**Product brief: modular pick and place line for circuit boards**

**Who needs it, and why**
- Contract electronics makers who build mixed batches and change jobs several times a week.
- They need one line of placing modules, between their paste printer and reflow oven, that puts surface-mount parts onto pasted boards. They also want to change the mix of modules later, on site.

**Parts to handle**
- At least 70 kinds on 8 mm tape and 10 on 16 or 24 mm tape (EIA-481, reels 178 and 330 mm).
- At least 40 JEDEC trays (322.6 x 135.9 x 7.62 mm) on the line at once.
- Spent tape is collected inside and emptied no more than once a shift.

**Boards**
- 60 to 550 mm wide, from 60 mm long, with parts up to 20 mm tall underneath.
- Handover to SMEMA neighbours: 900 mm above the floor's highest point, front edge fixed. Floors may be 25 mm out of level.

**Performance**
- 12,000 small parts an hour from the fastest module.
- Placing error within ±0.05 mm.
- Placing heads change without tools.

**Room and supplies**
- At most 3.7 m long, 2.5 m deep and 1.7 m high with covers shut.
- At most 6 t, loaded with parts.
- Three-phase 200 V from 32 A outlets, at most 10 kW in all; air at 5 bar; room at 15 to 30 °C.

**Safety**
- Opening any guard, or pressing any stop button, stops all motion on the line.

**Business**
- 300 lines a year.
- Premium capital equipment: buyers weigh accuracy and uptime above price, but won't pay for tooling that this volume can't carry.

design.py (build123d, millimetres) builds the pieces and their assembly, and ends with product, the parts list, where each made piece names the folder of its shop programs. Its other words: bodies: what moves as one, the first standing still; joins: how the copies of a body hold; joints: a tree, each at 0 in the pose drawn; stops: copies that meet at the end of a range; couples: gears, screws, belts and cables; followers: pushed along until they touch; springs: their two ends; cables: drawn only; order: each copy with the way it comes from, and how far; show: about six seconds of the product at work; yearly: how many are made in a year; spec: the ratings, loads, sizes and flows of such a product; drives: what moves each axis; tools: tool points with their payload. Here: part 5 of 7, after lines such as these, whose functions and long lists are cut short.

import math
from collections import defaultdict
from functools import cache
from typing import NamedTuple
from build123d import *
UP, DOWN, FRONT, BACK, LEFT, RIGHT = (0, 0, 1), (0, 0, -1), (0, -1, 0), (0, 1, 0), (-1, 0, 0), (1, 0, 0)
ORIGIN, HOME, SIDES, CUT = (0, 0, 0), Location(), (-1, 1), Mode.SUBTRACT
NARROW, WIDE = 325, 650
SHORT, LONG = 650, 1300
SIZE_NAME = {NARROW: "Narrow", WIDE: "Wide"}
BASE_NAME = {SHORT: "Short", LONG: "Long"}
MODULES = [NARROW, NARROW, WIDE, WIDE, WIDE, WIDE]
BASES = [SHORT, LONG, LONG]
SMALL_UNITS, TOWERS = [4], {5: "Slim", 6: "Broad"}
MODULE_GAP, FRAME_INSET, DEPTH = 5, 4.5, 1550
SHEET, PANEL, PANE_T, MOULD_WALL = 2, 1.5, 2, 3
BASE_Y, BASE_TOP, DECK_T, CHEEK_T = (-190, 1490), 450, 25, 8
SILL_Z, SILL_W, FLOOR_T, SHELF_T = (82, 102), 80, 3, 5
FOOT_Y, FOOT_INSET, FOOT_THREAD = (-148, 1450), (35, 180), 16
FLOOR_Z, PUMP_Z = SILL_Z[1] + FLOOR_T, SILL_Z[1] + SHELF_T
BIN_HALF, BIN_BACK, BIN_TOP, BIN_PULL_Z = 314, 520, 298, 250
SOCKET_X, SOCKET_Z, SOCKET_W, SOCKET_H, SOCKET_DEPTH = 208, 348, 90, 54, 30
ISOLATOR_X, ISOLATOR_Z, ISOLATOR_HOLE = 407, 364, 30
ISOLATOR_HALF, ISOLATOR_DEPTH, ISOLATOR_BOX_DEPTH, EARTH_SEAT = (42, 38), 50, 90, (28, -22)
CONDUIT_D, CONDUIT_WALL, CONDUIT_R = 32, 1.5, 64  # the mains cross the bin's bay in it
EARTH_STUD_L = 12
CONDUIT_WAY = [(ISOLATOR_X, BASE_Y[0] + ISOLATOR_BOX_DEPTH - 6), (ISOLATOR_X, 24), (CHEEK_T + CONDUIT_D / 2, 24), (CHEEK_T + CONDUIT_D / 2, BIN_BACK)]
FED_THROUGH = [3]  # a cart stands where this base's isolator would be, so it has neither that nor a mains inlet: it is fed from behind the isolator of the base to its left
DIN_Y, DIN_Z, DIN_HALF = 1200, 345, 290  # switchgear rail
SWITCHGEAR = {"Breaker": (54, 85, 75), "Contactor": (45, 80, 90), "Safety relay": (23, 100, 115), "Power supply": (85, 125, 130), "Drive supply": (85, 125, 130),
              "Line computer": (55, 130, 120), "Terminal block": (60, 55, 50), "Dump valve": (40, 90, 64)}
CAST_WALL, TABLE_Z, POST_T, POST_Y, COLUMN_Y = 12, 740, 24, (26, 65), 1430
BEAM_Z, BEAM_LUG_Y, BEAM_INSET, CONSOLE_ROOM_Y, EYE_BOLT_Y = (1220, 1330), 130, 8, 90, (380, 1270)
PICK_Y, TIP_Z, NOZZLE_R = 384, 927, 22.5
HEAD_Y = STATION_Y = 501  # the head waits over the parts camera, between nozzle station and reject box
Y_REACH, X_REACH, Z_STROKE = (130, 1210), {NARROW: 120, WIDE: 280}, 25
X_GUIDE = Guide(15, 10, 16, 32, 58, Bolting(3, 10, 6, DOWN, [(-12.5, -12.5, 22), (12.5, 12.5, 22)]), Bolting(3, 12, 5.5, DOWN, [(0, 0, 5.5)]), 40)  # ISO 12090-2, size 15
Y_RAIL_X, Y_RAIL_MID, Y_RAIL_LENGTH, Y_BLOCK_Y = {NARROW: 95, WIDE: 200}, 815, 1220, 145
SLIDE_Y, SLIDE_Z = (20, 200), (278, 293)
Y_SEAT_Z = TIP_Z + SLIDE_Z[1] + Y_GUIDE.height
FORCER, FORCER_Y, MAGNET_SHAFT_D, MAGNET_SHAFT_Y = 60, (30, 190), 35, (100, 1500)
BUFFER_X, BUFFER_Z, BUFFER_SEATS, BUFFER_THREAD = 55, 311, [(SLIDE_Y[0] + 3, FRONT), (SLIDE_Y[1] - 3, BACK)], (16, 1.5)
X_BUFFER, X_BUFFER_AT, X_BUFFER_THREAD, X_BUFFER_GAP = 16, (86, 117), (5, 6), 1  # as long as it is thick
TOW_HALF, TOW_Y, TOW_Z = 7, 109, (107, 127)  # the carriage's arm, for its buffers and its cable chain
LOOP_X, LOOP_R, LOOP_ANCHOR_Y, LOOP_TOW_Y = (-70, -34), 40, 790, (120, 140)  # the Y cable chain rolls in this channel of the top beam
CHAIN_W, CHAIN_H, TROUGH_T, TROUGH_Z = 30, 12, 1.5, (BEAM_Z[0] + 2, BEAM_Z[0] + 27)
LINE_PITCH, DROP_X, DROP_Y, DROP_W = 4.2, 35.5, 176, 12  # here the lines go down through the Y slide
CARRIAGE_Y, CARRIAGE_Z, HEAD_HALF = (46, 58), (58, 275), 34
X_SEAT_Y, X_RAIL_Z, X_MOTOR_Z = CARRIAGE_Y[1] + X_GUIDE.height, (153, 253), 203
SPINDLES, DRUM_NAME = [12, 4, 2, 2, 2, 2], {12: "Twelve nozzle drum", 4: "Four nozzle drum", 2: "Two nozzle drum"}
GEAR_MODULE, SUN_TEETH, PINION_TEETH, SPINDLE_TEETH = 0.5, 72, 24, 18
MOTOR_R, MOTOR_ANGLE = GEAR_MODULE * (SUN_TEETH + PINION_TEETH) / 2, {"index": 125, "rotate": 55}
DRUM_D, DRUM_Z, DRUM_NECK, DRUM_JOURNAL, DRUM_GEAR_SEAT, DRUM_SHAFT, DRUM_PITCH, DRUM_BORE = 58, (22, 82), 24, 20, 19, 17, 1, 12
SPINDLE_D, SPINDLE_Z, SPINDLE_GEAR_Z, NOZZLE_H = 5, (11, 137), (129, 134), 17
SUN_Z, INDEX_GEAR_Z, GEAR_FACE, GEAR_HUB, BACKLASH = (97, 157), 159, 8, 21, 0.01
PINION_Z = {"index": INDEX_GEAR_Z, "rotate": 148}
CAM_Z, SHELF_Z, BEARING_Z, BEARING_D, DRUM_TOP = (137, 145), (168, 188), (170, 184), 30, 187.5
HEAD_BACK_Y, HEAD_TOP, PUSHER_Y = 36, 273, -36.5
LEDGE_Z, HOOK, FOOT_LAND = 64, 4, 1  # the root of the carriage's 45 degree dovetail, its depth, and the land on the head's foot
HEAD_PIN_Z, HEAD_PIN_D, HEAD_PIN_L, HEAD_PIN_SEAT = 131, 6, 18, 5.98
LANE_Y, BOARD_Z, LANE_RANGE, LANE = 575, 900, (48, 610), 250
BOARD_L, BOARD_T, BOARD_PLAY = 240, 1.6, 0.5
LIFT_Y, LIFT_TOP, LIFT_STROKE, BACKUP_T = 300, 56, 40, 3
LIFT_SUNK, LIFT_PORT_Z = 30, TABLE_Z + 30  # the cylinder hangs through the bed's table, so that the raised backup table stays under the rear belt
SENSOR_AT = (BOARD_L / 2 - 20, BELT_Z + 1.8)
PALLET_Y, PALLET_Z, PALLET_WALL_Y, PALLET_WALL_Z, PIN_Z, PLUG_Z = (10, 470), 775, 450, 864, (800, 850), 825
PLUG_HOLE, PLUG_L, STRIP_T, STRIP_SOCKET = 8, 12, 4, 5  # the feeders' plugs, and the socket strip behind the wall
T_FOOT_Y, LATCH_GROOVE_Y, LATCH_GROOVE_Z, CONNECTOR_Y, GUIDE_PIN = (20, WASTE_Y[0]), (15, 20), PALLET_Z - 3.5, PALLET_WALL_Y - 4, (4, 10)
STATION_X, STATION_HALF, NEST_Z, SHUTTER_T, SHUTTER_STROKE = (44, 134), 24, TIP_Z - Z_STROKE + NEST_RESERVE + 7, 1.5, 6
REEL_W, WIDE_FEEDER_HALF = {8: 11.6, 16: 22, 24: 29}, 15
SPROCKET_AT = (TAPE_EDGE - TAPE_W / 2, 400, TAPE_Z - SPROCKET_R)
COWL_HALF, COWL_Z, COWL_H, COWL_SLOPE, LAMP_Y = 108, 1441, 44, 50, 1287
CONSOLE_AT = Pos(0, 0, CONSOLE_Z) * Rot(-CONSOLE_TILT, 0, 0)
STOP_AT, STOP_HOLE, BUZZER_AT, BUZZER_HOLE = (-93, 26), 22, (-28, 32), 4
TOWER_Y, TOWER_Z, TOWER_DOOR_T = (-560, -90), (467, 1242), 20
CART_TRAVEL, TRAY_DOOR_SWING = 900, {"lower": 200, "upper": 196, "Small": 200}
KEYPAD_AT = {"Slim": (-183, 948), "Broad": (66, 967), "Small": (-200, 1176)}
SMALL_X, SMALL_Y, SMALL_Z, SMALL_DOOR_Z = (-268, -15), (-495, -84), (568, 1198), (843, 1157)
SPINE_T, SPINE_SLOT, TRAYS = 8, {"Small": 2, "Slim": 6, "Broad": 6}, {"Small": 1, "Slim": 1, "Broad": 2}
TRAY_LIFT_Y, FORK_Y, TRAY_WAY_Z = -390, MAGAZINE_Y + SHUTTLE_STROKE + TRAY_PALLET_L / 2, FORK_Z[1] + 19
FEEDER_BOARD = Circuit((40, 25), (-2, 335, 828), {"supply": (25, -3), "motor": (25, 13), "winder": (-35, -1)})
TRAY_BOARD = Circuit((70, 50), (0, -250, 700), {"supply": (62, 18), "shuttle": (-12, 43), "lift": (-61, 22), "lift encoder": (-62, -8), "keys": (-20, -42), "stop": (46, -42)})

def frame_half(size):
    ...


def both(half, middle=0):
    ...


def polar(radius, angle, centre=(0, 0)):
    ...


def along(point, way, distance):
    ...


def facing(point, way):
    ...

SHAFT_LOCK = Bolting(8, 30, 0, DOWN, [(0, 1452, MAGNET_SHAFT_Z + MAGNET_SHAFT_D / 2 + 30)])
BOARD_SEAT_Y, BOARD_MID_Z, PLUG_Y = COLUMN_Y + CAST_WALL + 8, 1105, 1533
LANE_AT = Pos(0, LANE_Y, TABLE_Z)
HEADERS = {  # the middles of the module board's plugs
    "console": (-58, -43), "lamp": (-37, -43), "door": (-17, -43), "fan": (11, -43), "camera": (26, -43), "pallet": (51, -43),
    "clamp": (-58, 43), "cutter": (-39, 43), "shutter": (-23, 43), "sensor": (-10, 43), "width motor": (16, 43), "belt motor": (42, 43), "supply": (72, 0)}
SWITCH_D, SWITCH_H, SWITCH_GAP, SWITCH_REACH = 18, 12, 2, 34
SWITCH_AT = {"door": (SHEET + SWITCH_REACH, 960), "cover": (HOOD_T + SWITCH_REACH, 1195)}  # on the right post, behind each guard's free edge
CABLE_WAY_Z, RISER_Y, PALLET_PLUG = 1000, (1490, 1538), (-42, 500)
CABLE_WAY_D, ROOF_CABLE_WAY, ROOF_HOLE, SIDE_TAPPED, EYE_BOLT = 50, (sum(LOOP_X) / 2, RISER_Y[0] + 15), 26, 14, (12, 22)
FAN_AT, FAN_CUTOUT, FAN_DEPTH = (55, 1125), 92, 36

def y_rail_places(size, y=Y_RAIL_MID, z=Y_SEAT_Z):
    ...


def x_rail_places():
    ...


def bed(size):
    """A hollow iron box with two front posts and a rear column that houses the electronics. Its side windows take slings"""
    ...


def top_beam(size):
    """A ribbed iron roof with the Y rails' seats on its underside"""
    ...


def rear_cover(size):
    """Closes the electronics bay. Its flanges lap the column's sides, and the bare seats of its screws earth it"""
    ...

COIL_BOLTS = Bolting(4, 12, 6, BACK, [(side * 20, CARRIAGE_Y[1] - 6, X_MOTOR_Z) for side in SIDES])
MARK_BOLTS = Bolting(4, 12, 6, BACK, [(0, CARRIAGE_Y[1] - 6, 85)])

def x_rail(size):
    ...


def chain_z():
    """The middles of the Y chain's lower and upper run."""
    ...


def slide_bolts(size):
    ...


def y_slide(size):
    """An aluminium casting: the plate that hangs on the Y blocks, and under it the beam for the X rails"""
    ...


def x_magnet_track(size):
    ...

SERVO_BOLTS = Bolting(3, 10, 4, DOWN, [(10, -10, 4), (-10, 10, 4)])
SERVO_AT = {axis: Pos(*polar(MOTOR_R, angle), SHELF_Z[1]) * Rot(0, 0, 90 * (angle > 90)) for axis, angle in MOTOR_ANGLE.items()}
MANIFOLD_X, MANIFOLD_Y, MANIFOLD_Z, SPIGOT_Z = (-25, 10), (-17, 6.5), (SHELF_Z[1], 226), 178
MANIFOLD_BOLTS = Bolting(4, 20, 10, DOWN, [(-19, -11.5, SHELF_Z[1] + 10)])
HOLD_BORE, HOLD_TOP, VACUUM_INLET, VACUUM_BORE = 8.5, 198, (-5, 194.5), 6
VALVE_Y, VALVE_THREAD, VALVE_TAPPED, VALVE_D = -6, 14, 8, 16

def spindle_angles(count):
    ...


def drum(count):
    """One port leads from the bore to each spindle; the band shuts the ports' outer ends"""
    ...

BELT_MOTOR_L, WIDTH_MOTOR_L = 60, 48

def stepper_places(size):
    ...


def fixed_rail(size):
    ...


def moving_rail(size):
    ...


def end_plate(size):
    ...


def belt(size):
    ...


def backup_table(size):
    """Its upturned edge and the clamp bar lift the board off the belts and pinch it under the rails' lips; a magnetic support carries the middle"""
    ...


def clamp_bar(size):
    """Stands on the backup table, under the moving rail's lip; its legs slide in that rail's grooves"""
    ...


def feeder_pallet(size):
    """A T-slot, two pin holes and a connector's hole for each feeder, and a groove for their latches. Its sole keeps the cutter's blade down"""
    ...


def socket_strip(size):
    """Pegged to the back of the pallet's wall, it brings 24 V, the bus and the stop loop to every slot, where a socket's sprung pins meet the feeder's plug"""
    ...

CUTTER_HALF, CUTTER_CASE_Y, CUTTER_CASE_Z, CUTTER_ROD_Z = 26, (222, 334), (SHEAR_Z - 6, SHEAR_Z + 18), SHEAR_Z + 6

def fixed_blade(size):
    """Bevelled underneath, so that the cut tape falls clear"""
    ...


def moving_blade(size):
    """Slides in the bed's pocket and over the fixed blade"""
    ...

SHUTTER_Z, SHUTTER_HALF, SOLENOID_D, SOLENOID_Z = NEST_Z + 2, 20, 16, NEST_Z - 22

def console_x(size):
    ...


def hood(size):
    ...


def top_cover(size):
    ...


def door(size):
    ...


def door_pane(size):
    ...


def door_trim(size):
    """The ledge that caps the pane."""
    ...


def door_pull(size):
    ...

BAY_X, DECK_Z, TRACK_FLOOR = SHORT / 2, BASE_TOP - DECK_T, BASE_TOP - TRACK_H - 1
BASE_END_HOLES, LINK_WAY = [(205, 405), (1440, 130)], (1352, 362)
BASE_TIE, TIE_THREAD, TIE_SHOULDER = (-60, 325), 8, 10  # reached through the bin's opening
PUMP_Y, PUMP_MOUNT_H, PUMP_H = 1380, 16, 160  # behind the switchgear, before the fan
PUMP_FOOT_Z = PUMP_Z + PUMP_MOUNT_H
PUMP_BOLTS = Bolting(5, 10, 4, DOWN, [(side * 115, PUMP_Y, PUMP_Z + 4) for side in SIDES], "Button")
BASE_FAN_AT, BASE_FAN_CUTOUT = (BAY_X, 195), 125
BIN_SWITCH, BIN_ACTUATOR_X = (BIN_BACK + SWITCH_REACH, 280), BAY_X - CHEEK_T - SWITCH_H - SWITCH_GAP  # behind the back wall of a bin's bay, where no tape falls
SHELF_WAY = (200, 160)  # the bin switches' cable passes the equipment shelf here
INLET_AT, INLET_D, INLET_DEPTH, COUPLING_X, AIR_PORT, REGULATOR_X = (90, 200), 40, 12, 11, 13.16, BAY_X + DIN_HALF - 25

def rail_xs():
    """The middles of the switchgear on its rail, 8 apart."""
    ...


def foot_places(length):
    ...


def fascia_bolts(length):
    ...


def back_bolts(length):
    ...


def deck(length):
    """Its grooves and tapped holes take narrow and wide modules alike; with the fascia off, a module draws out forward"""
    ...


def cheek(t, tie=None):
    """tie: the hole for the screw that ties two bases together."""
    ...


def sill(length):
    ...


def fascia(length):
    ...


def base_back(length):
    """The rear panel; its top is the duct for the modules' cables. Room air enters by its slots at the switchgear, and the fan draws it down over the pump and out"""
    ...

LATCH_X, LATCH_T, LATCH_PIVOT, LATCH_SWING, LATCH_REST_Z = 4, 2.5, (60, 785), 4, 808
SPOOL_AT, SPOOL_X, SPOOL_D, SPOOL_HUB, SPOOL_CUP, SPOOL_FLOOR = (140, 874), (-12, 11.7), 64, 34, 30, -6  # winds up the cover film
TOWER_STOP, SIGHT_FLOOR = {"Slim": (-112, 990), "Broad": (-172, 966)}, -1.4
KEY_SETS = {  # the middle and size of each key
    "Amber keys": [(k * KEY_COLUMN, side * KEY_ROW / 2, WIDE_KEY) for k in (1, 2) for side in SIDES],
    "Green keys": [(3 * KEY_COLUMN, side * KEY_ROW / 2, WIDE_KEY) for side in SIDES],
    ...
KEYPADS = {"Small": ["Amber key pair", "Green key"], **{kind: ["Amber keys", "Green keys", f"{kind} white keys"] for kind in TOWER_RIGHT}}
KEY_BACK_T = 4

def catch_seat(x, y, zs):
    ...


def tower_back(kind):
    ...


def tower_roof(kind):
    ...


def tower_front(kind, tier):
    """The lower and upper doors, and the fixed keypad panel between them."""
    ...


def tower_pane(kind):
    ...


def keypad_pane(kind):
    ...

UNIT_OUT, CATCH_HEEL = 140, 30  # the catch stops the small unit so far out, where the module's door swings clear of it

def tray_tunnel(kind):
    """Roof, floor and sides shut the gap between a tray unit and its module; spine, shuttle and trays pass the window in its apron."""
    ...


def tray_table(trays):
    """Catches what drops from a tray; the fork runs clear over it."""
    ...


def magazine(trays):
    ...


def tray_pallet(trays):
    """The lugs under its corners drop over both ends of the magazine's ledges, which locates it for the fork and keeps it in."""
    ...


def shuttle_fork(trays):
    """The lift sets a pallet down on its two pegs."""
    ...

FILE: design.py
# ---------------------------------------------------------------- the pieces that come in two or three sizes
def make_short_deck():
    return deck(SHORT)


def make_long_deck():
    return deck(LONG)


def make_left_cheek():
    return cheek(CHEEK_T, TIE_SHOULDER)


def make_right_cheek():
    return cheek(CHEEK_T, TIE_THREAD)


def make_middle_cheek():
    return cheek(2 * CHEEK_T)


def make_short_sill():
    return sill(SHORT)


def make_long_sill():
    return sill(LONG)


def make_short_fascia():
    return fascia(SHORT)


def make_long_fascia():
    return fascia(LONG)


def make_short_base_back():
    return base_back(SHORT)


def make_long_base_back():
    return base_back(LONG)


def make_narrow_bed():
    return bed(NARROW)


def make_wide_bed():
    return bed(WIDE)


def make_narrow_top_beam():
    return top_beam(NARROW)


def make_wide_top_beam():
    return top_beam(WIDE)


def make_narrow_rear_cover():
    return rear_cover(NARROW)


def make_wide_rear_cover():
    return rear_cover(WIDE)


def make_narrow_y_slide():
    return y_slide(NARROW)


def make_wide_y_slide():
    return y_slide(WIDE)


def make_twelve_nozzle_drum():
    return drum(12)


def make_four_nozzle_drum():
    return drum(4)


def make_two_nozzle_drum():
    return drum(2)


def make_narrow_fixed_rail():
    return fixed_rail(NARROW)


def make_wide_fixed_rail():
    return fixed_rail(WIDE)


def make_narrow_moving_rail():
    return moving_rail(NARROW)


def make_wide_moving_rail():
    return moving_rail(WIDE)


def make_narrow_end_plate():
    return end_plate(NARROW)


def make_wide_end_plate():
    return end_plate(WIDE)


def make_narrow_backup_table():
    return backup_table(NARROW)


def make_wide_backup_table():
    return backup_table(WIDE)


def make_narrow_clamp_bar():
    return clamp_bar(NARROW)


def make_wide_clamp_bar():
    return clamp_bar(WIDE)


def make_narrow_feeder_pallet():
    return feeder_pallet(NARROW)


def make_wide_feeder_pallet():
    return feeder_pallet(WIDE)


def make_narrow_socket_strip():
    return socket_strip(NARROW)


def make_wide_socket_strip():
    return socket_strip(WIDE)


def make_narrow_fixed_blade():
    return fixed_blade(NARROW)


def make_wide_fixed_blade():
    return fixed_blade(WIDE)


def make_narrow_moving_blade():
    return moving_blade(NARROW)


def make_wide_moving_blade():
    return moving_blade(WIDE)


def make_narrow_hood():
    return hood(NARROW)


def make_wide_hood():
    return hood(WIDE)


def make_narrow_top_cover():
    return top_cover(NARROW)


def make_wide_top_cover():
    return top_cover(WIDE)


def make_narrow_door():
    return door(NARROW)


def make_wide_door():
    return door(WIDE)


def make_narrow_door_pane():
    return door_pane(NARROW)


def make_wide_door_pane():
    return door_pane(WIDE)


def make_narrow_door_trim():
    return door_trim(NARROW)


def make_wide_door_trim():
    return door_trim(WIDE)


def make_narrow_door_pull():
    return door_pull(NARROW)


def make_wide_door_pull():
    return door_pull(WIDE)


def make_slim_tower_back():
    return tower_back("Slim")


def make_broad_tower_back():
    return tower_back("Broad")


def make_slim_tower_roof():
    return tower_roof("Slim")


def make_broad_tower_roof():
    return tower_roof("Broad")


def make_slim_lower_door():
    return tower_front("Slim", "lower")


def make_broad_lower_door():
    return tower_front("Broad", "lower")


def make_slim_keypad_panel():
    return tower_front("Slim", "middle")


def make_broad_keypad_panel():
    return tower_front("Broad", "middle")


def make_slim_upper_door():
    return tower_front("Slim", "upper")


def make_broad_upper_door():
    return tower_front("Broad", "upper")


def make_slim_tower_pane():
    return tower_pane("Slim")


def make_broad_tower_pane():
    return tower_pane("Broad")


def make_slim_keypad_pane():
    return keypad_pane("Slim")


def make_broad_keypad_pane():
    return keypad_pane("Broad")


def make_small_tray_tunnel():
    return tray_tunnel("Small")


def make_slim_tray_tunnel():
    return tray_tunnel("Slim")


def make_broad_tray_tunnel():
    return tray_tunnel("Broad")


def make_single_tray_table():
    return tray_table(1)


def make_double_tray_table():
    return tray_table(2)


def make_single_magazine():
    return magazine(1)


def make_double_magazine():
    return magazine(2)


def make_single_tray_pallet():
    return tray_pallet(1)


def make_double_tray_pallet():
    return tray_pallet(2)


def make_single_shuttle_fork():
    return shuttle_fork(1)


def make_double_shuttle_fork():
    return shuttle_fork(2)


def make_narrow_x_rail():
    return x_rail(NARROW)


def make_wide_x_rail():
    return x_rail(WIDE)


def make_narrow_x_magnet_track():
    return x_magnet_track(NARROW)


def make_wide_x_magnet_track():
    return x_magnet_track(WIDE)


def make_narrow_belt():
    return belt(NARROW)


def make_wide_belt():
    return belt(WIDE)


# ---------------------------------------------------------------- putting it together
PLACES, BODIES = defaultdict(list), defaultdict(list, frame=[])
JOINS, JOINTS, STOPS, COUPLES, FOLLOWERS, SPRINGS, DRIVES, TOOLS, CABLES, MATES, FLOWS = ([] for _ in range(11))
EARTH_GREEN = "#9cb52a plastic"
INLET_Y = BASE_Y[1] + SHEET - INLET_DEPTH


def rounded(vector):
    return [round(v, 3) for v in vector]


class Bench:
    """A place where copies are put together, step by step, about one origin."""

    def __init__(self, origin=HOME, body="frame"):
        self.origin, self.body, self.steps = origin, body, []

    def aside(self, at=HOME, body=None):
        return Bench(self.origin * at, body or self.body)

    def about(self, at=HOME, body=None):
        """The same steps, about another origin or on another body."""
        other = self.aside(at, body)
        other.steps = self.steps
        return other

    def point(self, *at):
        return rounded((self.origin * Pos(*at)).position)

    def copy(self, piece, at=HOME, body=None):
        PLACES[piece].append(self.origin * at)
        BODIES[body or self.body].append(name := f"{piece}-{len(PLACES[piece])}")
        return name

    def step(self, names, way=None, travel=0, **more):
        self.steps.append({"put": names, **({"from": way, "travel": travel} if way else {}), **more})
        return names

    def put(self, piece, way=None, travel=0, at=HOME, body=None, **more):
        return self.step([self.copy(piece, at, body)], way, travel, **more)[0]

    def put_all(self, piece, way, travel, places, body=None):
        return self.step([self.copy(piece, at, body) for at in places], way, travel)

    def put_unit(self, fixed, moving, body, way=None, travel=0, at=HOME, moving_at=None):
        return self.step([self.copy(fixed, at), self.copy(moving, moving_at or at, body)], way, travel)

    def screw(self, *boltings, body=None, then=()):
        """then: the rest of the way out, for screws inside a housing."""
        for b in boltings:
            names = [self.copy(f"{b.head} screw M{b.d}x{b.length}", facing(seat, -Vector(b.way)), body) for seat in b.seats]
            self.step(names, path=[along(ORIGIN, b.way, -b.length - 12), *then])

    def mount(self, name, group, way=None, travel=0, **more):
        self.steps.append({"group": name, "steps": group.steps})
        self.step([f"@{name}"], way, travel, **more)

    def joint(self, name, kind, at, axis, span=None, on=None, **more):
        """A joint that moves the body of the same name."""
        JOINTS.append({"name": name, "type": kind, "on": on or self.body, "moves": name, "at": self.point(*at), "axis": axis, **{k: v for k, v in {"range": span, **more}.items() if v}})
        return name

    def run(self, bend, *corners):
        """A cable's way on this body: straight from corner to corner, with round bends."""
        through, points = [], [Vector(self.point(*corner)) for corner in corners]
        for k, (a, b) in enumerate(zip(points, points[1:])):
            way = (b - a).normalized()
            start, end = a + way * bend * (k > 0), b - way * bend * (k < len(points) - 2)
            through += [[self.body, rounded(at), rounded(way)] for at in ([start, end] if (end - start).dot(way) > 1 else [end if k else start])]
        return through


def cable(d, *runs, finish="black rubber"):
    CABLES.append({"d": d, "finish": finish, "through": sum(runs, [])})


def hose(d, *runs):
    cable(d, *runs, finish="blue plastic")


def join(how, host, *names):
    JOINS.extend([name, host, how] for name in names)


def stop(joint, at, *between):
    STOPS.append({"joint": joint, "at": at, "between": between})


def drive(joint, by, rated, peak, speed, **more):
    DRIVES.append({"joint": joint, "by": by, "rated": rated, "peak": peak, "speed": speed, "brake": False, **more})


def mate(copy, standard, *place):
    """Lists a standard face on the first copy that has it."""
    if copy.endswith("-1"):
        MATES.append([copy, standard, *place])


def undocked(n):
    """The moves that take a module's tray unit out of the way."""
    return {f"lock {n}": 90, f"cart {n}": CART_TRAVEL} if n in TOWERS else {f"unit latch {n}": LATCH_SWING, f"tray unit {n}": UNIT_OUT} if n in SMALL_UNITS else {}


def meshed(angle, teeth):
    """The turn that sets a gear at this angle round the sun gear into mesh."""
    return Rot(0, 0, angle + 180 + (180 + angle * SUN_TEETH) / teeth)


def wire_isolator(base, breaker, earth):
    """From the socket through the conduit to the isolator and back to the breaker, and the fascia's earth lead"""
    (inlet_x, inlet_z), side, terminal_y, (low, high) = INLET_AT, CONDUIT_WAY[-1][0], BASE_Y[0] + ISOLATOR_DEPTH, both(7, ISOLATOR_Z)
    to_isolator = lambda z: base.run(CONDUIT_R, *[(*at, z) for at in CONDUIT_WAY[:0:-1]], (ISOLATOR_X, terminal_y, z))
    cable(12, base.run(36, (inlet_x - 7, INLET_Y, inlet_z), (inlet_x - 7, 1410, inlet_z), (side, 1410, high), (side, DIN_Y - 50, high)), to_isolator(high))
    cable(12, base.run(36, breaker, (*breaker[:2], 230), (side, 1310, 230), (side, 1310, low), (side, DIN_Y - 50, low)), to_isolator(low))
    cable(5, base.run(15, (inlet_x, INLET_Y, inlet_z - 12), (inlet_x, 1444, inlet_z - 12), (earth[0], 1444, inlet_z - 12), (earth[0], 1444, earth[2]), earth), finish=EARTH_GREEN)
    lead_in = [(earth[0] + 10, *earth[1:]), (earth[0] + 10, 1310, earth[2]), (earth[0] + 10, 1310, 268), (side + 24, 1310, 268), (side + 24, 1310, ISOLATOR_Z), (side + 8, 1280, ISOLATOR_Z)]
    beside = [(at_x + 8, at_y + 8, ISOLATOR_Z) for at_x, at_y in CONDUIT_WAY[:0:-1]]
    lug = [(ISOLATOR_X + EARTH_SEAT[0], BASE_Y[0] + depth, ISOLATOR_Z + EARTH_SEAT[1]) for depth in (30, SHEET + EARTH_STUD_L)]
    cable(4, base.run(12, *lead_in, (side + 8, DIN_Y - 50, ISOLATOR_Z)), base.run(CONDUIT_R, *beside, (ISOLATOR_X + 8, terminal_y + 25, ISOLATOR_Z)), base.run(0, *lug), finish=EARTH_GREEN)


def wire_through(base, left, breaker, earth):
    """Mains and earth through the cheeks, from the base that begins at left"""
    (x, y, z), way_y, way_z, riser, side = breaker, LINK_WAY[0] - 22, LINK_WAY[1] + 16, left + REGULATOR_X - 30, CHEEK_T + 30
    cable(12, base.run(36, (left + x, y + 28, z), (left + x, y + 28, 190), (left + x + 100, 1300, 190), (riser, 1300, 190), (riser, way_y, way_z),
                       (side, way_y, way_z), (side, way_y, 230), (x, y, 230), breaker))
    cable(5, base.run(15, (left + earth[0] + 40, *earth[1:]), (left + earth[0] + 40, way_y + 12, earth[2]), (earth[0], way_y + 12, earth[2]), earth), finish=EARTH_GREEN)


def wire_bins(base, length):
    """The stop loop, from the safety relay to the switch of each waste bin"""
    (y, z), (way_x, way_z), x, relay = BIN_SWITCH, SHELF_WAY, SHORT - CHEEK_T - 8, rail_xs()["Safety relay"]
    way_x, back, under = BAY_X + way_x, DIN_Y + 5, DIN_Z - SWITCHGEAR["Safety relay"][1] / 2
    cable(3, base.run(9, (x, y + SWITCH_D / 2, z), (x, 1140, z), (way_x, 1140, way_z), (way_x, back, way_z), (relay, back, way_z), (relay, back, under)))
    if length == LONG:  # the second bin's, through the middle cheek's window
        far = x + SHORT
        cable(3, base.run(9, (far, y + SWITCH_D / 2, z), (far, 600, z), (far, 760, 240), (x, 760, 240), (x, y, 240), (x, y, z - SWITCH_D / 2)))


def wire_base(base, n):
    """Mains, earth, 24 V and air inside a base"""
    x, (inlet_x, inlet_z) = rail_xs(), INLET_AT
    under = lambda unit: DIN_Z - SWITCHGEAR[unit][1] / 2
    terminals = (x["Breaker"] - 15, DIN_Y + 30, under("Breaker")), (x["Terminal block"] - 20, DIN_Y + 50, DIN_Z - 12)
    if n in FED_THROUGH:
        wire_through(base, -BASES[n - 2], *terminals)
    else:
        wire_isolator(base, *terminals)
    supply, (fan_x, fan_z) = (x["Power supply"], DIN_Y + SWITCHGEAR["Power supply"][2], DIN_Z - 20), polar(75, 135, BASE_FAN_AT)
    cable(3, base.run(9, supply, (supply[0], 1443, supply[2]), (fan_x, 1443, fan_z), (fan_x, BASE_Y[1] + SHEET - FAN_DEPTH, fan_z)))
    loop = lambda d, a, b, y, z, dx=0: cable(d, base.run(3 * d, (x[a], y, under(a)), (x[a], y, z), (x[b] + dx, y, z), (x[b] + dx, y, under(b))))
    links = [(9, "Breaker", "Contactor", 28), (9, "Breaker", "Power supply", 42), (9, "Contactor", "Drive supply", 56),
             (4, "Safety relay", "Contactor", 70), (4, "Safety relay", "Dump valve", 28), (6, "Power supply", "Line computer", 70)]
    for d, a, b, out in links:
        loop(d, a, b, DIN_Y + out, 250)
    for k, (d, unit) in enumerate([(4, "Line computer"), (7, "Drive supply"), (7, "Power supply"), (6, "Safety relay"), (9, "Contactor")]):
        loop(d, unit, "Terminal block", DIN_Y + 12, 260 - 11 * k, 11 * k - 22)
    y = DIN_Y + 12
    cable(8, base.run(24, (x["Breaker"] + 15, y, under("Breaker")), (x["Breaker"] + 15, y, 160), (x["Breaker"] + 15, PUMP_Y, 160), (BAY_X - 100, PUMP_Y, 160)))
    hose(10, base.run(0, (REGULATOR_X - 22, DIN_Y + 34, DIN_Z), (x["Dump valve"] + SWITCHGEAR["Dump valve"][0] / 2, DIN_Y + 34, DIN_Z)))
    hose(10, base.run(40, (inlet_x + COUPLING_X, INLET_Y, inlet_z), (inlet_x + COUPLING_X, 1430, inlet_z), (REGULATOR_X, 1430, DIN_Z), (REGULATOR_X, DIN_Y + 64, DIN_Z)))


def wire_gantry(module, n, size, feeds):
    """Twelve lines in two layers: up the column, through the Y chain, down through the slide, through the X chain and up the head's side"""
    slide, carriage = (module.aside(Pos(0, HEAD_Y, TIP_Z), f"{axis} {n}") for axis in "yx")
    (low, high), side, motor_z, (inlet_y, inlet_z) = chain_z(), HEAD_HALF + 4, SHELF_Z[1] + 60, VACUUM_INLET
    mid_x, mid_z, top, front, back = sum(LOOP_X) / 2, TOW_Z[1] - CHAIN_W / 2, high - TIP_Z, TOW_Y + CHAIN_H / 2, TOW_Y + CHAIN_H / 2 + 2 * LOOP_R
    bight_y, bight_x = (HEAD_Y - Y_REACH[1]) / 2 + LOOP_ANCHOR_Y - HEAD_Y, 12 - X_REACH[size] / 2
    (index_x, motor_y, _), (rotate_x, _, _) = (at.position for at in SERVO_AT.values())
    rise = lambda y, z, *rest: (y, [(side, y, z), *rest])
    ends = [  # where each leaves the head's side, and what it goes to; its plug or push-in fitting is left out
        ("mark camera", (80, [(18, 80, mid_z - 12)])),
        ("y motor", (None, None)),
        ("z motor", rise(PUSHER_Y, motor_z, (12.5, PUSHER_Y, motor_z))),
        ("index motor", rise(-25, motor_z, (20, -17, motor_z), (index_x, -17, motor_z), (index_x, motor_y - 12.5, motor_z))),
        ("pick valve", rise(-20, 232, (7, VALVE_Y - 3, 232))),
        ("blow-off", rise(-15.5, 240, (7, VALVE_Y - 3, 240))),
        *[("vacuum", rise(inlet_y + LINE_PITCH * (k - 1.5), inlet_z + dz, (MANIFOLD_X[1], inlet_y + dy, inlet_z + dz))) for k, (dy, dz) in enumerate((dy, dz) for dy in both(2) for dz in both(2))],
        ("rotate motor", rise(motor_y, motor_z, (rotate_x + 12.5, motor_y, motor_z))),
        ("x motor", rise(54, 175, (33, 63, 195)))]
    for k, (to, (y, end)) in enumerate(ends):
        across, layer = LINE_PITCH * (k // 2 - 2.5), LINE_PITCH * (k % 2 - 0.5)
        x, z, drop_y, drop_x = mid_x + across, mid_z + across, DROP_Y - across, DROP_X + 6 - across
        start = feeds.get(to) or [(-86 + 40 * (k // 3) + 6 * (k % 3), PLUG_Y, height) for height in (900, 960)]
        runs = [module.run(14, *start, (x, RISER_Y[0] + 8 + layer, 1180), (x, RISER_Y[0] + 8 + layer, low + layer), (x, HEAD_Y + bight_y, low + layer))]
        over = [(x, bight_y, top - layer), (x, drop_y, top - layer)]
        if end:
            runs += [slide.run(14, *over, (DROP_X - layer, drop_y, top - layer), (DROP_X - layer, drop_y, 240), (drop_x, back + layer, 160), (drop_x, back + layer, z), (bight_x, back + layer, z)),
                     carriage.run(12, (bight_x, front - layer, z), (side, front - layer, z), (side, y, z), *end)]
        else:
            runs += [slide.run(14, *over, (0, drop_y, top - layer), (0, drop_y, SLIDE_Z[1] + FORCER))]
        (hose if to in ("vacuum", "blow-off") else cable)(4, *runs)
    for edge in both(CHAIN_W / 2 - 1.2):  # each chain is drawn by its two side bands, without their links
        x, z = mid_x + edge, mid_z + edge
        cable(2, module.run(0, (x, LOOP_ANCHOR_Y, low), (x, HEAD_Y + bight_y, low)), slide.run(0, (x, bight_y, top), (x, LOOP_TOW_Y[0], top)), finish="black plastic")
        cable(2, slide.run(0, (DROP_X - 20, back, z), (bight_x, back, z)), carriage.run(0, (bight_x, front, z), (TOW_HALF, front, z)), finish="black plastic")


def wire_module(module, n, size, base_x):
    """From the base, whose left end lies at base_x, to everything that is fixed in a module"""
    k, switch_x, roof_z = n % 2, frame_half(size) - POST_T - 8, BEAM_Z[1] + 4
    x, y, z = base_x + rail_xs()["Terminal block"] + 10 - 20 * k, 1352 - 14 * k, DIN_Z + 15
    cable(12, module.run(36, (x, DIN_Y + 50, z), (x, y, z), (-80, y, z), (-80, y, 660), (-80, PLUG_Y, 660), (-80, PLUG_Y, 820)))
    x, y, lift_y = base_x + rail_xs()["Dump valve"] + 10 - 20 * k, 1369 - 7 * k, LANE_Y + LIFT_Y + 46
    tee = (10, y, 600)
    hose(6, module.run(30, (x, DIN_Y + 64, z), (x, y, z), (10, y, z), tee))
    hose(6, module.run(30, tee, (10, y, 690), (10, 1000, 690), (10, 1000, LIFT_PORT_Z), (10, lift_y, LIFT_PORT_Z)))
    riser = lambda x, y: [(x, y, 660), (x, PLUG_Y, 660), (x, PLUG_Y, 960)]
    feeds = {"blow-off": [tee, (-45, y, 600), *riser(-45, y)[:2], (-45, PLUG_Y, 780), (-53, PLUG_Y, 810), (-53, PLUG_Y, 960)], "vacuum": [(-62, PLUG_Y, height) for height in (940, 980)]}
    x, y = base_x + BAY_X + 60 - 120 * k, PUMP_Y - 16 - 11 * k
    hose(10, module.run(40, (x, y, PUMP_FOOT_Z + PUMP_H), (x, y, z + 14), (-62, y, z + 14), *riser(-62, y)[:2], feeds["vacuum"][0]))
    x, y, face = base_x + rail_xs()["Line computer"] + 6 - 12 * k, 1376 - 6 * k, DIN_Y + SWITCHGEAR["Line computer"][2]
    feeds["mark camera"] = [(x, face, DIN_Z), (x, y, DIN_Z), (-35, y, DIN_Z), (-35, y, 540), (-95, y, 540), *riser(-95, y)]
    cable(5, module.run(15, (x, face, DIN_Z - 6), (x, y, DIN_Z - 6), (-25, y, DIN_Z - 6), (-25, y, 650), (-5, STATION_Y, 650), (-5, STATION_Y, TABLE_Z)))
    wire_gantry(module, n, size, feeds)
    plug = {name: [(x, BOARD_SEAT_Y + out, BOARD_MID_Z - y) for out in (BOARD_T, 32)] for name, (x, y) in HEADERS.items()}
    cable(8, module.run(16, (80, PLUG_Y, 900), (80, PLUG_Y, 990), (80, BOARD_SEAT_Y + 32, 1040), *plug["supply"][::-1]))
    cable(3, module.run(9, *plug["fan"], (FAN_AT[0] - 40, DEPTH - 50, FAN_AT[1] + 38), (FAN_AT[0] - 40, DEPTH + PANEL - FAN_DEPTH, FAN_AT[1] + 38)))
    motors = [tuple((LANE_AT * at * Pos(0, length, 0)).position) for at, length in zip(stepper_places(size), (BELT_MOTOR_L, WIDTH_MOTOR_L))]
    (hole_x, hole_y), valve_y, valve_z, sensor_z = PALLET_PLUG, CUTTER_CASE_Y[0] + 20, CUTTER_CASE_Z[1] + 6, TABLE_Z + SENSOR_AT[1]
    to_cutter = lambda x: [(x, 180, 690), (x, 180, valve_z), (x, valve_y, valve_z)]
    fixed = {  # from behind the conveyor to what each serves
        "clamp": [(-14, 1350, 700), (-14, 1000, 700), (-14, 1000, LIFT_PORT_Z), (-14, lift_y, LIFT_PORT_Z)],
        "cutter": [(-10, 1350, 690), *to_cutter(-5)],
        "shutter": [(-6, 1350, 680), (hole_x + 5, hole_y, 680), (hole_x + 5, hole_y, 790), (hole_x + 5, 540, 790), (35, 540, 830), (35, STATION_Y, 850), (35, STATION_Y, SOLENOID_Z), (STATION_X[1] - 28, STATION_Y, SOLENOID_Z)],
        "sensor": [(-2, 1350, 670), (hole_x, hole_y + 5, 670), (hole_x, hole_y + 5, 775), (hole_x, 550, 775), (SENSOR_AT[0], 550, 820), (SENSOR_AT[0], 531, 850), (SENSOR_AT[0], 531, sensor_z), (SENSOR_AT[0], LANE_Y - 28, sensor_z)],
        "camera": [(2, 1350, 705), (0, STATION_Y, 705), (0, STATION_Y, TABLE_Z)],
        "pallet": [(6, 1350, 660), (hole_x - 3, hole_y - 4, 660), (hole_x - 3, hole_y - 4, PLUG_Z), (hole_x - 3, PALLET_Y[1] + STRIP_T, PLUG_Z)],
        **{name: [(start, 1350, z), (x, 1350, z), (x, y, z)] for name, start, (x, y, z) in zip(("belt motor", "width motor"), (14, 10), motors)}}
    for name, way in fixed.items():
        x = way[0][0]
        cable(4, module.run(12, *plug[name], (x, BOARD_SEAT_Y + 32, CABLE_WAY_Z), (x, 1350, CABLE_WAY_Z), *way))
    hose(6, module.run(24, (10, lift_y - 92, LIFT_PORT_Z), (10, 750, LIFT_PORT_Z), (10, 750, 690), *to_cutter(4)))
    (door_y, door_z), (cover_y, cover_z) = SWITCH_AT.values()
    up = lambda name, x: [*plug[name], (x, ROOF_CABLE_WAY[1], 1180), (x, ROOF_CABLE_WAY[1], roof_z)]
    cable(4, module.run(12, *up("lamp", -52), (0, LAMP_Y, roof_z), (0, LAMP_Y, COWL_Z - 14)))
    cable(4, module.run(12, *up("door", -45), (switch_x, 1400, roof_z), (switch_x, 220, roof_z), (switch_x, 108, 1302), (switch_x, 62, 1275), (switch_x, 62, cover_z), (switch_x, cover_y + SWITCH_D / 2, cover_z)))
    cable(4, module.run(0, (switch_x, cover_y, cover_z - SWITCH_D / 2), (switch_x, door_y, door_z + SWITCH_D / 2)))
    x = console_x(size) - 45
    cable(6, module.run(18, *up("console", -59), (-45, 1260, roof_z), (-45, 540, roof_z)), module.aside(body=f"cover {n}").run(18, (-45, 350, 1385), (-45, 260, 1349), (x, 220, 1339), (x, 110, 1309), (x, 84, 1290), (x, 58, 1279), (x, 34, 1310)))
    cable(3, module.aside(Pos(console_x(size), 0, 0) * CONSOLE_AT, f"cover {n}").run(9, (STOP_AT[0], 30, STOP_AT[1]), (STOP_AT[0], 42, STOP_AT[1]), (-75, 42, 70), (-75, 16, 70)))


def wire_feeder(feeder):
    """The supply passes the tape's chute in the body's right wall"""
    supply, motor = (FEEDER_BOARD.lead(name, 15.5) for name in ("supply", "motor"))
    (x, _, z), (_, y, axis_z) = motor[1], SPROCKET_AT
    cable(3, feeder.run(9, *supply, (x, CONNECTOR_Y - 9, PLUG_Z), (2, CONNECTOR_Y, PLUG_Z)))
    cable(3, feeder.run(9, *motor, (x, y, z), (x, y, axis_z - 18)))
    x, (y, z) = WIDE_FEEDER_HALF + 1.7, SPOOL_AT
    cable(3, feeder.run(9, *FEEDER_BOARD.lead("winder", x - FEEDER_BOARD.seat[0]), (x, y + 40, z), (x, y + 5, z)))


def key_terminals(kind):
    """The backs of a tray unit's key sets."""
    (x, z), y = KEYPAD_AT[kind], (SMALL_Y if kind == "Small" else TOWER_Y)[0] + PANEL + KEY_BACK_T
    return [(x + KEY_SETS[name][0][0], y, z + KEY_SETS[name][0][1]) for name in KEYPADS[kind]]


def stop_terminal(kind):
    """Where a tray unit's stop loop begins: its stop button, or the small unit's door catch."""
    if kind == "Small":
        return along(catch_seat(SMALL_X[1], SMALL_Y[0] + TOWER_DOOR_T, SMALL_DOOR_Z), BACK, 14)
    return TOWER_STOP[kind][0], TOWER_Y[0] + 28, TOWER_STOP[kind][1]

def wire_tray_works(works, kind):
    """From the spine's plug to the board, and from there to shuttle, lift, keys and stop loop"""
    lead = {name: TRAY_BOARD.lead(name, 20) for name in TRAY_BOARD.plugs}
    top = {name: ends[1] for name, ends in lead.items()}
    (x, _, z), left, edge = top["supply"], -SPINE_T - 2, -112
    cable(4, works.run(12, *lead["supply"], (x, edge, z), (left, edge, z), (left, edge, PLUG_Z), (left, CONNECTOR_Y + 2, PLUG_Z)))
    cable(4, works.run(12, *lead["shuttle"], (x, top["shuttle"][1], 850), (x, -250, 850)))
    for name in ("lift", "lift encoder"):
        cable(4, works.run(12, *lead[name], (x, TRAY_LIFT_Y + 26, top[name][2])))
    keys = [along(at, LEFT, spine_x(kind)) for at in key_terminals(kind)]
    loop = along(stop_terminal(kind), LEFT, spine_x(kind))
    for name, low, (to_x, to_y, to_z), behind, riser in (("keys", 583, keys[0], 40, 8), ("stop", 577, loop, 12, loop[0] - 7 if kind == "Small" else 8)):
        y, slant = to_y + behind, 60 * (abs(to_x - riser) < 24)
        cable(4, works.run(12, *lead[name], (x, top[name][1], low), (riser, y, low), (riser, y, to_z - slant), (to_x, y, to_z), (to_x, to_y, to_z)))
    for a, b in zip(keys, keys[1:]):
        cable(2, works.run(6, a, along(a, BACK, 8), along(b, BACK, 8), b))


def fit_base(line, n, length, x):
    base = line.aside(Pos(x, 0, 0))
    name, bays = BASE_NAME[length], [Pos(left + BAY_X, 0, 0) for left in range(0, length, SHORT)]
    top = base.put(f"{name} deck")
    cheeks = base.step([base.copy("Left cheek"), base.copy("Right cheek", Pos(length - CHEEK_T, 0, 0))], DOWN, 50)
    if length == LONG:
        cheeks = [*cheeks, base.put("Middle cheek", DOWN, 350, Pos(SHORT - CHEEK_T, 0, 0))]
    floors = base.put_all("Bin floor", DOWN, 350, bays)
    if n not in FED_THROUGH:
        join("weld", base.put("Mains conduit", FRONT, 750), cheeks[0], floors[0])
    shelf = base.put("Equipment shelf", DOWN, 350, bays[0])
    sills = base.put_all(f"{name} sill", DOWN, 50, [Pos(0, y, 0) for y in FOOT_Y])
    rail = base.put("Top hat rail", BACK, 320, Pos(BAY_X, DIN_Y, DIN_Z))
    join("weld", top, *cheeks, *floors, shelf)  # MIG fillets
    for cheek in cheeks:
        join("weld", cheek, *sills)
    join("weld", sills[0], *floors)
    join("weld", shelf, sills[1], rail)
    lined = [(shelf, (BAY_X + SHELF_WAY[0], DIN_Y, SHELF_WAY[1]))]
    if n not in FED_THROUGH:
        lined += [(wall, (CONDUIT_WAY[-1][0], y, ISOLATOR_Z)) for wall, y in ((floors[0], BIN_BACK + FLOOR_T), (shelf, DIN_Y))]
    for wall, at in lined:
        join("glue", wall, base.put("Cable bush", BACK, 60, Plane(at, RIGHT, BACK).location))
    base.put_all("Door switch", LEFT, 30, [bay * facing((BAY_X - CHEEK_T, *BIN_SWITCH), LEFT) for bay in bays])
    join("clamp", rail, *base.step([base.copy(unit, Pos(at, DIN_Y, DIN_Z)) for unit, at in {**rail_xs(), "Filter regulator": REGULATOR_X}.items()], BACK, 320))
    base.put_unit("Pump mount", "Vacuum pump", None, BACK, 300, bays[0])
    base.screw(PUMP_BOLTS.at(bays[0]))
    back = base.put(f"{name} base back", BACK, 100)
    base.screw(back_bolts(length))
    join("clamp", back, base.put("Air inlet" if n in FED_THROUGH else "Supply socket", BACK, 150, Pos(INLET_AT[0], BASE_Y[1] + SHEET, INLET_AT[1])))
    join("clamp", back, base.put("Base fan", BACK, 150, Pos(BASE_FAN_AT[0], BASE_Y[1] + SHEET, BASE_FAN_AT[1])))  # by its own spring clips
    strip = base.aside()
    front = strip.put(f"{name} fascia")
    seat = Pos(ISOLATOR_X, BASE_Y[0], ISOLATOR_Z)
    if n in FED_THROUGH:
        join("clamp", front, strip.put("Blanking plug", FRONT, 100, seat))
    else:
        join("weld", front, strip.put("Earth stud", BACK, 100, seat * facing((EARTH_SEAT[0], SHEET, EARTH_SEAT[1]), BACK)))
        switch = strip.put("Isolator", FRONT, 100, seat)
        join("clamp", switch, front, strip.put("Isolator box", BACK, 100, seat))  # its panel clamp draws the box against the fascia
    join("glue", front, *strip.put_all("Dock socket", BACK, 60, [Pos(left + SOCKET_X, BASE_Y[0], SOCKET_Z) for left in range(0, length, NARROW)]))
    base.mount(f"fascia {n}", strip, FRONT, 120)
    base.screw(fascia_bolts(length))
    base.put_all("Levelling foot", DOWN, 60, [Pos(*at, 0) for at in foot_places(length)])
    wire_base(base, n)
    wire_bins(base, length)
    line.mount(f"base {n}", base, RIGHT, 100)
    placed = line.about(Pos(x, 0, 0))
    if x:
        placed.put("Base tie", at=facing((CHEEK_T, *BASE_TIE), RIGHT), path=[(60, 0, 0), (0, 0, -100), (0, -300, 0)])
        for unit, dx, y, z in (("Line computer", 20, LINK_WAY[0], LINK_WAY[1] - 30), ("Safety relay", 6, LINK_WAY[0] + 32, LINK_WAY[1] - 10)):
            (here, there), face = (rail_xs()[unit] - dx, rail_xs()[unit] + dx - BASES[n - 2]), DIN_Y + SWITCHGEAR[unit][2]
            cable(6, base.run(20, (here, face, z), (here, y, z), (there, y, z), (there, face, z)))
    for k, (bay, floor) in enumerate(zip(bays, floors), x // SHORT + 1):
        carted = {joint: value for m in TOWERS if sum(MODULES[:m]) == k * SHORT for joint, value in undocked(m).items()}
        slide = base.about(bay).joint(f"bin {k}", "slide", (0, 0, FLOOR_Z), FRONT, [0, 600], comes_out=True, after=carted)
        drawer = placed.aside(bay, slide)
        tub = drawer.put("Waste bin")
        join("glue", tub, drawer.put("Switch actuator", BACK, 60, Pos(BIN_ACTUATOR_X, BIN_BACK, BIN_SWITCH[1])))  # bonded, like the doors'
        placed.mount(f"waste bin {k}", drawer, FRONT, 750)
        stop(slide, 0, tub, floor)


def fit_head(carriage, n, count):
    head = carriage.aside()
    index = head.joint(f"index {n}", "hinge", ORIGIN, UP)
    rotate = head.joint(f"rotate {n}", "hinge", ORIGIN, UP, on=index)  # the sun gear against the drum; its motor also turns with the drum
    push = head.joint(f"z {n}", "slide", (0, PUSHER_Y, CAM_Z[0]), DOWN, [0, Z_STROKE])
    frame = head.put("Head frame")
    join("glue", frame, head.put("Cam plate", DOWN, 90))  # centred on a mandrel; the springs only press it on, and heat frees it
    outer, inner = head.put_unit("Drum bearing outer", "Drum bearing inner", index, UP, 120)

    rotor = head.aside(body=index)
    barrel = rotor.put(DRUM_NAME[count])
    join("press", barrel, rotor.put("Drum band", DOWN, 50))
    places = [Pos(*polar(NOZZLE_R, angle), 0) * meshed(angle, SPINDLE_TEETH) for angle in spindle_angles(count)]
    strokes = [rotor.about(at).joint(f"stroke {n}{chr(97 + k)}", "slide", ORIGIN, DOWN, [0, Z_STROKE]) for k, at in enumerate(places)]
    bodies = [rotor.about(at).joint(on.replace("stroke", "spindle"), "hinge", ORIGIN, DOWN, on=on) for on, at in zip(strokes, places)]
    springs = rotor.step([rotor.copy("Spindle spring", at * Pos(0, 0, DRUM_Z[1]), body) for at, body in zip(places, strokes)], UP, 130)
    spindles = rotor.step([rotor.copy("Spindle", at, body) for at, body in zip(places, bodies)], UP, 190)
    wheels = rotor.step([rotor.copy("Spindle gear", at * Pos(0, 0, SPINDLE_GEAR_Z[0]), body) for at, body in zip(places, bodies)], UP, 70)
    nozzles = rotor.step([rotor.copy("Nozzle" if count == max(SPINDLES) else "Pad nozzle", at, body) for at, body in zip(places, bodies)], DOWN, 20)
    gears = {"rotate": rotor.put("Sun gear", UP, 100, Pos(0, 0, SUN_Z[0]), rotate), "index": rotor.put("Index gear", UP, 40, Pos(0, 0, INDEX_GEAR_Z))}
    for at, body, spring, spindle, wheel, tip in zip(places, bodies, springs, spindles, wheels, nozzles):
        seat = rotor.about(at)
        SPRINGS.append({"copy": spring, "from": [index, seat.point(0, 0, DRUM_Z[1])], "to": [body, seat.point(0, 0, SPINDLE_GEAR_Z[0])]})
        COUPLES.append({"follows": body, "drive": rotate, "ratio": SUN_TEETH / SPINDLE_TEETH, "between": [wheel, gears["rotate"]]})
        join("glue", spindle, wheel)  # retaining compound; the flat drives
        join("clamp", spindle, tip)
    head.mount(f"rotor {n}", rotor, DOWN, 140)
    join("press", barrel, inner, gears["index"])  # with retaining compound; the flat drives
    join("press", frame, outer)
    head.put("Drum nut", UP, 120, body=index)

    for axis, joint in (("index", index), ("rotate", rotate)):
        servo = head.aside()
        turn = servo.about(SERVO_AT[axis]).joint(f"{axis} motor {n}", "hinge", ORIGIN, UP)
        in_mesh = Pos(*polar(MOTOR_R, MOTOR_ANGLE[axis]), 0) * meshed(MOTOR_ANGLE[axis], PINION_TEETH)
        motor = servo.put_unit("Head servo case", "Head servo shaft", turn, at=SERVO_AT[axis], moving_at=in_mesh * Pos(0, 0, SHELF_Z[1]))
        pinion = servo.put("Pinion", DOWN, 30, in_mesh * Pos(0, 0, PINION_Z[axis]), turn)
        join("glue", motor[1], pinion)  # retaining compound; the flat drives
        head.mount(f"{axis} servo {n}", servo, UP, 140)
        COUPLES.append({"follows": turn, "drive": joint, "ratio": -SUN_TEETH / PINION_TEETH, "between": [pinion, gears[axis]]})
        drive(joint, motor, 0.28, 0.85, 3000, **({"with": index} if joint == rotate else {}))
    head.screw(SERVO_BOLTS.at(*SERVO_AT.values()))
    pusher = head.put("Pusher", FRONT, 40, body=push)
    actuator = head.put_unit("Z actuator case", "Z actuator rod", push, UP, 150)
    air = head.aside()
    join("press", air.put("Manifold"), air.put("Distributor", DOWN, 40))
    air.put("Pick valve", UP, 20)
    head.mount(f"vacuum feed {n}", air, UP, 240)
    head.screw(MANIFOLD_BOLTS, then=[(0, 0, 60)])
    FLOWS.append({"of": "air", "bar": 0.8, "in": head.point(0, NOZZLE_R, SPINDLE_Z[0] + 2), "out": head.point(MANIFOLD_X[1] - 2, *VACUUM_INLET)})
    FOLLOWERS.append({"joint": strokes[0], "between": [spindles[0], pusher], "toward": -1})  # each spindle in turn, and the drum indexes only with the pusher up
    drive(push, actuator, 20, 60, 800)
    mate(nozzles[0], "nozzle 5")
    TOOLS.append({"on": nozzles[0], "at": head.point(0, -NOZZLE_R, 0), "payload_kg": 0.02})  # that of a pad nozzle; the fine one is for parts under 0.3 g
    carriage.mount(f"head {n}", head, path=[(0, 0, HOOK), (0, -600, 0)])
    carriage.put("Head lever", FRONT, 130)  # the plugs that part the head's lines are left out


def fit_gantry(beam, n, size):
    name = SIZE_NAME[size]
    y_axis = beam.joint(f"y {n}", "slide", (0, HEAD_Y, Y_SEAT_Z), BACK, [y - HEAD_Y for y in Y_REACH])
    slide = beam.about(Pos(0, HEAD_Y, TIP_Z), y_axis)
    x_axis = slide.joint(f"x {n}", "slide", (0, X_SEAT_Y, X_MOTOR_Z), RIGHT, both(X_REACH[size]))
    carriage = slide.about(body=x_axis)
    for rail, runner in zip(y_rail_places(size), y_rail_places(size, HEAD_Y + Y_BLOCK_Y)):
        beam.put_unit("Y rail", "Y block", y_axis, DOWN, 100, rail, runner)
    forcer = slide.put("Y forcer", DOWN, 100)
    shaft = beam.put("Y magnet shaft", BACK, 1500)
    beam.screw(SHAFT_LOCK)
    drive(y_axis, [shaft, forcer], 104, 416, 1500)
    beam.put("Chain trough", DOWN, 100)
    slide.put(f"{name} Y slide", DOWN, 80)
    slide.screw(*slide_bolts(size))
    for y, way in BUFFER_SEATS:
        slide.put("Buffer", at=facing((BUFFER_X, y, BUFFER_Z), way), path=[along(ORIGIN, way, 90), (0, 0, -100)])
    for rail in x_rail_places():
        slide.put_unit(f"{name} X rail", "X block", x_axis, FRONT, 100, rail)
    drive(x_axis, slide.put_unit(f"{name} X magnet track", "X coil", x_axis, FRONT, 100), 60, 180, 1500)
    join("press", carriage.put("Carriage", FRONT, 100), carriage.put("Head pin", FRONT, 100, facing((0, CARRIAGE_Y[1], HEAD_PIN_Z), FRONT)))
    carriage.screw(X_GUIDE.block_bolts.at(*x_rail_places()), COIL_BOLTS)
    for way in (LEFT, RIGHT):
        carriage.put("X buffer", at=facing((way[0] * TOW_HALF, *X_BUFFER_AT), way), path=[along(ORIGIN, way, 40), (0, 0, -100)])
    carriage.put("Mark camera", path=[(0, 10, 0), (0, 0, -100)])
    carriage.screw(MARK_BOLTS)
    return x_axis
